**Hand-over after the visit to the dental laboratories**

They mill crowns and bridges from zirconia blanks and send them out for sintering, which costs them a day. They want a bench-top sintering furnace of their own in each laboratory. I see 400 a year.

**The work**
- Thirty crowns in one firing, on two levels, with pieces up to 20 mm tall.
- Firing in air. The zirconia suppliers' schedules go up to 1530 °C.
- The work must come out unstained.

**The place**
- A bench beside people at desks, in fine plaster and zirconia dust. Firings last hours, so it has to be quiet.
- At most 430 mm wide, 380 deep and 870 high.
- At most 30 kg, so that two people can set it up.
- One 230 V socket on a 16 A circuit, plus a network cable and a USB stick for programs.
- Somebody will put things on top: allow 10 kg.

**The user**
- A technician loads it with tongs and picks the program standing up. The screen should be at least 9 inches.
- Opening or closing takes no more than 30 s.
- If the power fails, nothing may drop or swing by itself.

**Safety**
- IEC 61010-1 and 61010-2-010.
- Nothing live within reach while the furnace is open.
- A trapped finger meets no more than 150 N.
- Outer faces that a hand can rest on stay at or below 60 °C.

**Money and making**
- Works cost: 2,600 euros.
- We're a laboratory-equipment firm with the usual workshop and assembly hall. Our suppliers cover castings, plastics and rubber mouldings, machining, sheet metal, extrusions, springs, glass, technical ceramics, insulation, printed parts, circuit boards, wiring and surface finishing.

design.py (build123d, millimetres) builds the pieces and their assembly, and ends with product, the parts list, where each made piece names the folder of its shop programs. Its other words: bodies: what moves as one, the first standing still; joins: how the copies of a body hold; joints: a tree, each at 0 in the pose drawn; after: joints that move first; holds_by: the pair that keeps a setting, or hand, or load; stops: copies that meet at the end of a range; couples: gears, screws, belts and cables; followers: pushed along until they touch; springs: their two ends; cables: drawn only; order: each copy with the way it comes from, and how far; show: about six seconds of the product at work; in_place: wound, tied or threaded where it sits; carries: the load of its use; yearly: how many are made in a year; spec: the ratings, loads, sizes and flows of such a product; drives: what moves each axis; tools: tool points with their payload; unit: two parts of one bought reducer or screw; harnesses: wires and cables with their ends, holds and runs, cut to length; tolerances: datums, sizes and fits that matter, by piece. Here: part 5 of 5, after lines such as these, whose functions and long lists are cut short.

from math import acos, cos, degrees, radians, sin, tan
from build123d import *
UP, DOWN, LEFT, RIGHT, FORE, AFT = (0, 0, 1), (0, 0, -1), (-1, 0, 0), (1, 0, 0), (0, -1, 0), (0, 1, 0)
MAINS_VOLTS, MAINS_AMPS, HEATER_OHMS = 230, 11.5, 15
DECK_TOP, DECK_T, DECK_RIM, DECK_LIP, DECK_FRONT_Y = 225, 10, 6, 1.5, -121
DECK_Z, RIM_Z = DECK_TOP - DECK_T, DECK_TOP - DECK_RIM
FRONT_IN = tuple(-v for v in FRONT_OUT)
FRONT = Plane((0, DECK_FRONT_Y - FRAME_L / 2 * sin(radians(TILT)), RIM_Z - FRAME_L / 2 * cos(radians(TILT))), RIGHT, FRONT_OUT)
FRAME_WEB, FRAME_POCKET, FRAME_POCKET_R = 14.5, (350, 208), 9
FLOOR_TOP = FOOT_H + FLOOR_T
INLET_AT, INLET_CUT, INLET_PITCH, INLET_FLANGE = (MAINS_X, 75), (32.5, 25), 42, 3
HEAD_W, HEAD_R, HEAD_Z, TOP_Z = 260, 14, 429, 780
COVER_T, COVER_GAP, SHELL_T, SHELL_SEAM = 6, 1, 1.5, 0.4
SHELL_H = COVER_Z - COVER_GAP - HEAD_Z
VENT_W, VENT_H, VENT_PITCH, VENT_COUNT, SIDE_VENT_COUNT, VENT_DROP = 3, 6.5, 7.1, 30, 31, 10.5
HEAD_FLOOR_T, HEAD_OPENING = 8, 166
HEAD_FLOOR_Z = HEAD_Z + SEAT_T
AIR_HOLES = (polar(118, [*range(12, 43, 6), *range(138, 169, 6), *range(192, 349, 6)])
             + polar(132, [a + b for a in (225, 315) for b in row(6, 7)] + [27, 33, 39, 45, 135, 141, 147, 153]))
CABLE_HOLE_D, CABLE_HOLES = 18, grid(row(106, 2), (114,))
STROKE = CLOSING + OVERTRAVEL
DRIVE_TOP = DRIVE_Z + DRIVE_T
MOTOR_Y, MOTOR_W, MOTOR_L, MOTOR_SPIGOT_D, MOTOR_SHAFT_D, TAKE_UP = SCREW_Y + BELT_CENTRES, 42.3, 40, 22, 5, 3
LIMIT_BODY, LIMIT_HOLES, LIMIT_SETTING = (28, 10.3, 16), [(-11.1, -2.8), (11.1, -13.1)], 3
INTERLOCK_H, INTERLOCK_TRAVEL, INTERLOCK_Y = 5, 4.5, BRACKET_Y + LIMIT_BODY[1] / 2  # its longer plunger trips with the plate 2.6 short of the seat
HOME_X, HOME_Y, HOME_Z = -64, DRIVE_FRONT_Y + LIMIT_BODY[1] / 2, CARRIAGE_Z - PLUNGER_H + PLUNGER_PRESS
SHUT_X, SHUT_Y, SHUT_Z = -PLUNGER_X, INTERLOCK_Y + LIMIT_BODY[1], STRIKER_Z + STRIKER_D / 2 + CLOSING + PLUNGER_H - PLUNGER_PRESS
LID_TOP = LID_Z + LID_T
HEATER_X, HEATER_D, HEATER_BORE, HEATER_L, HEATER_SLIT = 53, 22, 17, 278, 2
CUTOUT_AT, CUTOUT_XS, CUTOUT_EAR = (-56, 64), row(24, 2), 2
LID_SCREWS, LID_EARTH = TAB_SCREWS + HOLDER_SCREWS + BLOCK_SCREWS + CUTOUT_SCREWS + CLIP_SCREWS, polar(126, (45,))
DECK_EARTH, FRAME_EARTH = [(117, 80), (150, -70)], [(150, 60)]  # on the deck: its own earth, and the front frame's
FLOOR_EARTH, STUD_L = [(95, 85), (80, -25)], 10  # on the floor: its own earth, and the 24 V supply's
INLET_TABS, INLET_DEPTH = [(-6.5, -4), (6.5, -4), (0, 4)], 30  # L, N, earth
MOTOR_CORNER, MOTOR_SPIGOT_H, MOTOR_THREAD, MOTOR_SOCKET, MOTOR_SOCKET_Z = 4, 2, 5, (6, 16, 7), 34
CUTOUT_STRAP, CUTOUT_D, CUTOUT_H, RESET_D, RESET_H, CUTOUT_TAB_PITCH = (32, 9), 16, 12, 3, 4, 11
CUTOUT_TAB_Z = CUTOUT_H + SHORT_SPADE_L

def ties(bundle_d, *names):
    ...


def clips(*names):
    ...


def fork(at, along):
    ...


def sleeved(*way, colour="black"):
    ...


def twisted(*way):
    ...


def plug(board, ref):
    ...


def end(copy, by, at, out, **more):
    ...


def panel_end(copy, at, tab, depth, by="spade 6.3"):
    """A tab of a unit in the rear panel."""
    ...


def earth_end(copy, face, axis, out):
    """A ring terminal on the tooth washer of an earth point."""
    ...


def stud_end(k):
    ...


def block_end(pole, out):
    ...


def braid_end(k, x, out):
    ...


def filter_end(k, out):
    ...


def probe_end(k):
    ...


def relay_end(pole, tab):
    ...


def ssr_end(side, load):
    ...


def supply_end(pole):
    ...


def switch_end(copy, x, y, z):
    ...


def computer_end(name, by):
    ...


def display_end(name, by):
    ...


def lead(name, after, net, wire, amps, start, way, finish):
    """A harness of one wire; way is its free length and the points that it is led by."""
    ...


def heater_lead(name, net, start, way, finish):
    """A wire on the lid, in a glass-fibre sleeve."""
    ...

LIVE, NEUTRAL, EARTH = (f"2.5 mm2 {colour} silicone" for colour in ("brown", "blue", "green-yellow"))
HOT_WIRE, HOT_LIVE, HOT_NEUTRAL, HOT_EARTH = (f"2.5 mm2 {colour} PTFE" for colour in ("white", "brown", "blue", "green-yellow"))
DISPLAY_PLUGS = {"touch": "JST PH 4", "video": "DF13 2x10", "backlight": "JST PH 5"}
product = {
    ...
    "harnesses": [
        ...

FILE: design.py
        {"name": "Filter to power board", "after": "Board screw-12",
         "ends": {"filter L": filter_end(0, FORE), "filter N": filter_end(1, FORE), "board": plug("Power", "J1")},
         "runs": [["filter L", 50, "board"], ["filter N", 65, "board"]],
         "wires": [["L", "filter L.1", "board.2", LIVE, MAINS_AMPS], ["N", "filter N.1", "board.1", NEUTRAL, MAINS_AMPS]]},
        {"name": "Power board to relay", "after": "Board screw-12",
         "ends": {"board": plug("Power", "J2"), "relay L": relay_end(1, 1), "relay N": relay_end(0, 1)},
         "holds": {"fork": fork((112, 15, 88), (-0.8, 0.5, 0.3))},
         "runs": [twisted("board", 115, (146, -38, 48), "fork"), ["fork", 35, "relay L"], ["fork", 65, (82, 28, 94), "relay N"]],
         "wires": [["L_HEAT", "board.2", "relay L.1", LIVE, MAINS_AMPS], ["N", "board.1", "relay N.1", NEUTRAL, MAINS_AMPS]]},
        {"name": "Power board to supply", "after": "Board screw-12",
         "ends": {"board": plug("Power", "J3"), "supply L": supply_end(4), "supply N": supply_end(3)},
         "runs": [["board", 75, (70, -44, 28), "supply L"], ["board", 90, (66, -38, 30), "supply N"]],
         "wires": [["L_AUX", "board.2", "supply L.1", "0.75 mm2 brown", 0.5], ["N", "board.1", "supply N.1", NEUTRAL, 0.5]]},
        lead("Supply earth", "Board screw-12", "PE", EARTH, 0, supply_end(2), [85, (28, -30, 28), (44, -20, 20)], earth_end("Earth stud-6", (*FLOOR_EARTH[1], FLOOR_TOP), UP, LEFT)),
        lead("Inlet earth", "Mains switch-1", "PE", EARTH, 0, panel_end("Mains inlet-1", INLET_AT, INLET_TABS[2], INLET_DEPTH), [100, (130, 82, 92), (112, 108, 70)], stud_end(1)),
        {**lead("Deck earth", "Earth screw-1", "PE", EARTH, 0, stud_end(2), [115, (112, 116, 95), "deck earth", 80],
                earth_end("Earth screw-2", (*DECK_EARTH[0], DECK_Z), DOWN, AFT)), "holds": ties(4, "deck earth")},
        lead("Frame earth", "Earth screw-1", "PE", EARTH, 0, earth_end("Earth screw-3", (*DECK_EARTH[1], DECK_Z), DOWN, LEFT), [110, (104, -92, 186)],
             earth_end("Earth screw-4", FRONT.from_local_coords((*FRAME_EARTH[0], -FRAME_WEB)), FRONT_IN, LEFT)),
        lead("Floor earth", "Earth screw-1", "PE", EARTH, 0, stud_end(3), [115, (66, 105, 65), (58, 85, 30)], earth_end("Earth stud-5", (*FLOOR_EARTH[0], FLOOR_TOP), UP, LEFT)),
        {"name": "Heater supply", "after": "Earth screw-1",
         "ends": {"relay L": relay_end(1, 2), "relay N": relay_end(0, 2), "ssr in": ssr_end(1, True), "ssr out": ssr_end(0, True),
                  "stud": stud_end(4), "block L": block_end(3, AFT), "block N": block_end(0, AFT),
                  "lid": earth_end("Earth screw-1", (*LID_EARTH[0], LID_TOP), UP, FORE)},
         "holds": {"foot": fork((53, 42, 150), UP), **ties(7, "heaters"), **clips("crown", "middle")},  # the clips keep the wires off the bare cold ends
         "runs": [["relay L", 95, "foot"], ["relay N", 85, "foot"], ["stud", 150, (48, 85, 75), "foot"],
                  ["ssr in", 135, (88, 82, 170), (72, 62, 120), "foot"], ["ssr out", 130, (62, 82, 170), (58, 64, 120), "foot"],
                  ["foot", 75, "heaters"], sleeved("heaters", 588, (53, 98, 198), *[(*CABLE_HOLES[1], z) for z in (DECK_TOP, HEAD_Z, LID_TOP)], "crown", colour="white"),
                  sleeved("crown", 85, "middle", colour="white"), ["middle", 55, "block L"], ["middle", 55, "block N"], ["crown", 90, (62, 46, 708), "lid"]],
         "wires": [["L relay", "relay L.1", "ssr in.1", LIVE, MAINS_AMPS], ["L heater", "ssr out.1", "block L.1", HOT_LIVE, MAINS_AMPS],
                   ["N heater", "relay N.1", "block N.1", HOT_NEUTRAL, MAINS_AMPS], ["PE", "stud.1", "lid.1", HOT_EARTH]]},
        heater_lead("Right heater feed", "L heater", braid_end(2, HEATER_X, FORE), [140, (46, -92, 730)], block_end(3, FORE)),
        heater_lead("Right heater link", "Heater link", braid_end(1, HEATER_X, AFT), [145, (34, 35, 752), (9, 0, 736)], block_end(2, AFT)),
        heater_lead("Heater bridge", "Heater link", block_end(2, FORE), [45], block_end(1, FORE)),
        heater_lead("Left heater link", "Heater link", braid_end(4, -HEATER_X, AFT), [145, (-34, 35, 752), (-9, 0, 736)], block_end(1, AFT)),
        heater_lead("Left heater return", "N heater", braid_end(3, -HEATER_X, FORE), [140, (-46, -92, 730)], block_end(0, FORE)),
        {"name": "24 V lead", "after": "Board screw-12",
         "ends": {"plus": supply_end(0), "minus": supply_end(1), "board": plug("Control", "J1")},
         "holds": {"fork": fork((-18, -42, 28), LEFT)},
         "runs": [["plus", 30, "fork"], ["minus", 45, (4, -34, 26), "fork"], twisted("fork", 65, (-52, -50, 52), "board")],
         "wires": [["24V_IN", "plus.1", "board.1", "0.75 mm2 red", 1.7], ["GND", "minus.1", "board.2", "0.75 mm2 black", 1.7]]},
        {"name": "Motor lead", "after": "Earth screw-1",
         "ends": {"motor": end("Lift motor-1", "JST PH 6", (-MOTOR_W / 2 - MOTOR_SOCKET[0], MOTOR_Y, DRIVE_TOP + MOTOR_SOCKET_Z), LEFT, row=AFT), "board": plug("Control", "J3")},
         "holds": ties(3, "motor rear", "motor front"),
         "runs": [["motor", 85, (-48, 78, 55), "motor rear", 35, "motor front", 135, (-80, -2, 40), (-106, -12, 54), (-104, -36, 54), "board"]],
         "wires": [[f"MOTOR_{net}", f"motor.{pin}", f"board.{k}", f"AWG26 {colour}", 0.6]
                   for k, (net, pin, colour) in enumerate((("A-", 4, "green"), ("A+", 1, "black"), ("B+", 3, "red"), ("B-", 6, "blue")), 1)]},
        {"name": "Limit switch lead", "after": "Earth screw-1",
         "ends": {"board": plug("Control", "J4"), "home": switch_end("Limit switch-1", HOME_X, HOME_Y, HOME_Z - LIMIT_BODY[2] / 2),
                  "shut": switch_end("Limit switch-2", SHUT_X, SHUT_Y, SHUT_Z + LIMIT_BODY[2] / 2),
                  "interlock": switch_end("Interlock switch-1", SHUT_X, INTERLOCK_Y, SHUT_Z + LIMIT_BODY[2] / 2)},
         "holds": ties(3.5, "rail low", "rail high"),
         "runs": [["board", 75, (-134, -28, 42), "home"], ["board", 80, (-115, -40, 50), "rail low", 100, "rail high", 75, (-78, -31, 200), "shut"],
                  ["rail high", 78, (-78, -41, 200), "interlock"]],
         "wires": [["HOME", "board.1", "home.2", "AWG24 white", 0.01], ["FIELD", "board.2", "home.1", "AWG24 red", 0.01],
                   ["FIELD", "board.3", "interlock.1", "AWG24 red", 0.1], ["GUARDED", "board.4", "interlock.2", "AWG24 black", 0.1],
                   ["GUARDED", "board.5", "shut.1", "AWG24 grey", 0.1], ["SHUT", "board.6", "shut.2", "AWG24 orange", 0.1]]},
        {"name": "Relay control lead", "after": "Earth screw-1",
         "ends": {"board": plug("Control", "J7"), "coil plus": relay_end(0, 0), "coil minus": relay_end(1, 0), "ssr plus": ssr_end(0, False), "ssr minus": ssr_end(1, False)},
         "holds": {**ties(5.5, "relays left", "relays middle", "relays right"), **ties(4, "relays rear")},
         "runs": [sleeved("board", 105, (-112, -38, 44), (-92, -32, 24), "relays left", 70, "relays middle", 60, "relays right"),
                  ["relays right", 110, (54, 32, 45), (60, 18, 84), "coil plus"], ["relays right", 140, (56, 30, 45), (60, 12, 86), (80, 6, 90), "coil minus"],
                  ["relays right", 50, "relays rear"], ["relays rear", 125, (60, 80, 55), "ssr plus"], ["relays rear", 130, (64, 76, 45), (84, 92, 70), "ssr minus"]],
         "wires": [["FIELD", "board.1", "ssr plus.1", "AWG22 red 600 V", 0.02], ["SSR-", "board.2", "ssr minus.1", "AWG22 violet 600 V", 0.02],
                   ["CHAIN", "board.5", "coil plus.1", "AWG22 orange 600 V", 0.1], ["COIL-", "board.6", "coil minus.1", "AWG22 grey 600 V", 0.1]]},
        {"name": "Head sensor lead", "after": "Earth screw-1",
         "ends": {"inputs": {**plug("Control", "J6"), "fitted_in_place": True}, "chain": plug("Control", "J5"),
                  "probe": probe_end(1), "limiter": probe_end(2),
                  "cut-out": end("Thermal cut-out-1", "spade 6.3", (*CUTOUT_AT, LID_TOP + CUTOUT_TAB_Z), UP, row=AFT, pitch=CUTOUT_TAB_PITCH)},
         "holds": {**ties(5.5, "sensors front", "sensors top", "sensors rear", "sensors deck"), "crown": fork((*CABLE_HOLES[0], LID_TOP + 20), UP)},
         "runs": [["inputs", 105, "sensors front"], ["chain", 145, (-154, -90, 75), "sensors front"],
                  sleeved("sensors front", 125, (-158, -98, 195), "sensors top", 82, "sensors rear", 110, (-157, 82, 205),
                          "sensors deck", 590, (-78, 110, 186), *[(*CABLE_HOLES[0], z) for z in (DECK_Z, HEAD_Z)], "crown", colour="white"),
                  ["crown", 130, (-26, 81, 756), "probe"], ["crown", 110, (-42, 80, 746), "limiter"], ["crown", 85, (-56, 86, 745), "cut-out"]],
         "wires": [["SHUT", "chain.1", "cut-out.1", "AWG22 white PTFE", 0.1], ["CHAIN", "chain.2", "cut-out.2", "AWG22 white PTFE", 0.1]],
         "cables": [{"kind": "2x0.22 screened PTFE compensating cable, type S", "d": 2.7, "from": "inputs", "to": probe,  # both screens end on pin 3
                     "cores": [[f"T{k}-", str(3 * k - 2), "1", "white", 0], [f"T{k}+", str(3 * k - 1), "2", "orange", 0]]}
                    for k, probe in ((1, "probe"), (2, "limiter"))]},
        {"name": "Front lead", "after": "Earth screw-1",
         "ends": {"keys in": plug("Control", "J8"), "sense in": plug("Control", "J9"), "keys": plug("Key", "J1"), "sense": plug("Power", "J4")},
         "holds": ties(4, "bar left", "screen", "bar right"),
         "runs": [["keys in", 70, "bar left"], ["sense in", 75, "bar left"], sleeved("bar left", 95, "screen", 95, "bar right"), ["bar right", 65, (102, -142, 58), "keys"], ["bar right", 75, "sense"]],
         "wires": [*[[net, f"keys in.{k}", f"keys.{k}", f"AWG26 {colour}", 0.01]
                     for k, (net, colour) in enumerate((("GND", "black"), ("TOUCH", "white"), ("SDA", "green"), ("SCL", "yellow"), ("+3V3", "red")), 1)],
                   *[[net, f"sense in.{k}", f"sense.{k}", f"AWG26 {colour}", 0.01] for k, (net, colour) in enumerate((("ZERO", "violet"), ("GND", "black"), ("CURRENT", "grey")), 1)]]},
        {"name": "Computer lead", "after": "Earth screw-1",
         "ends": {"board": plug("Control", "J2"), "power": computer_end("power", "JST PA 2"), "serial": computer_end("serial", "JST PH 3")},
         "holds": ties(4.5, "computer front", "computer"),
         "runs": [sleeved("board", 140, (-115, -108, 56), (-160, -86, 48), "computer front", 62, "computer"), ["computer", 95, (-160, 45, 52), "power"], ["computer", 110, (-150, 43, 58), "serial"]],
         "wires": [["+12V", "board.1", "power.1", "AWG22 yellow", 1.5], ["GND", "board.2", "power.2", "AWG22 black", 1.5], ["GND", "board.3", "serial.1", "AWG24 black", 0.01],
                   ["PC_RX", "board.4", "serial.2", "AWG24 white", 0.01], ["PC_TX", "board.5", "serial.3", "AWG24 green", 0.01]]},
        {"name": "Display lead", "after": "Earth screw-1",
         "ends": {**{f"{name} in": display_end(name, by) for name, by in DISPLAY_PLUGS.items()}, **{f"{name} out": computer_end(name, by) for name, by in DISPLAY_PLUGS.items()}},
         "holds": {"fork": fork((-90, -92, 150), (-0.7, 0, 0.7)), **ties(7, "display front", "display rear", "display low")},
         "runs": [["touch in", 70, "fork"], ["video in", 105, "fork"], ["backlight in", 140, "fork"], {"via": ["fork", 95, "display front", 102, "display rear", 140, "display low"], "cover": "braid"},
                  ["display low", 115, "touch out"], ["display low", 115, "video out"], ["display low", 120, "backlight out"]],
         "wires": [[net, f"backlight out.{k}", f"backlight in.{k}", f"AWG26 {colour}", amps]
                   for k, (net, colour, amps) in enumerate((("+12V", "yellow", 0.4), ("GND", "black", 0.4), ("Backlight on", "white", 0.01), ("Dimming", "green", 0.01)), 1)],
         "cables": [{"kind": "LVDS data cable, screened twisted pairs", "d": 4, "from": "video out", "to": "video in", "amps": 0.4},
                    {"kind": "USB cable", "d": 3, "from": "touch out", "to": "touch in", "amps": 0.1}]},
    ],
    "show": [
        {"move": {"lift": 95}, "seconds": 1.5},  # drying height: the lower level's work is under the preheated chamber; the upper level's is under it only up to 63
        {"move": {"lift": STROKE}, "seconds": 1.2},
        {"light": True, "seconds": 1},
        {"move": {"lift": 110}, "seconds": 1},  # cooling height
        {"move": {"lift": 0}, "seconds": 1.5},
    ],
    "spec": {
        "size": [383, 343, 780], "grams": 23200,
        "volts": MAINS_VOLTS, "watts": 2000, "ip": 20,
        "hot": {"Heater rod-1": 1600, "Heater rod-2": 1600},
        "loads": [{"joint": "lift", "newtons": 150}],
        "work": [{"drive": "lift", "by": "motor", "out": "lift", "travel": STROKE, "newtons": 90, "rated": 150}],
        "flows": [{"of": "air", "bar": 0, "in": [*AIR_HOLES[0], HEAD_FLOOR_Z + HEAD_FLOOR_T / 2],
                   "out": [VENT_PITCH / 2, (SHELL_T - HEAD_W) / 2, HEAD_Z + SHELL_H - VENT_DROP], "bore": 2.5}],
        "mates": [["Lift motor-1", "NEMA 17 motor"], ["Drive plate-1", "NEMA 17 mount"]],
    },
}
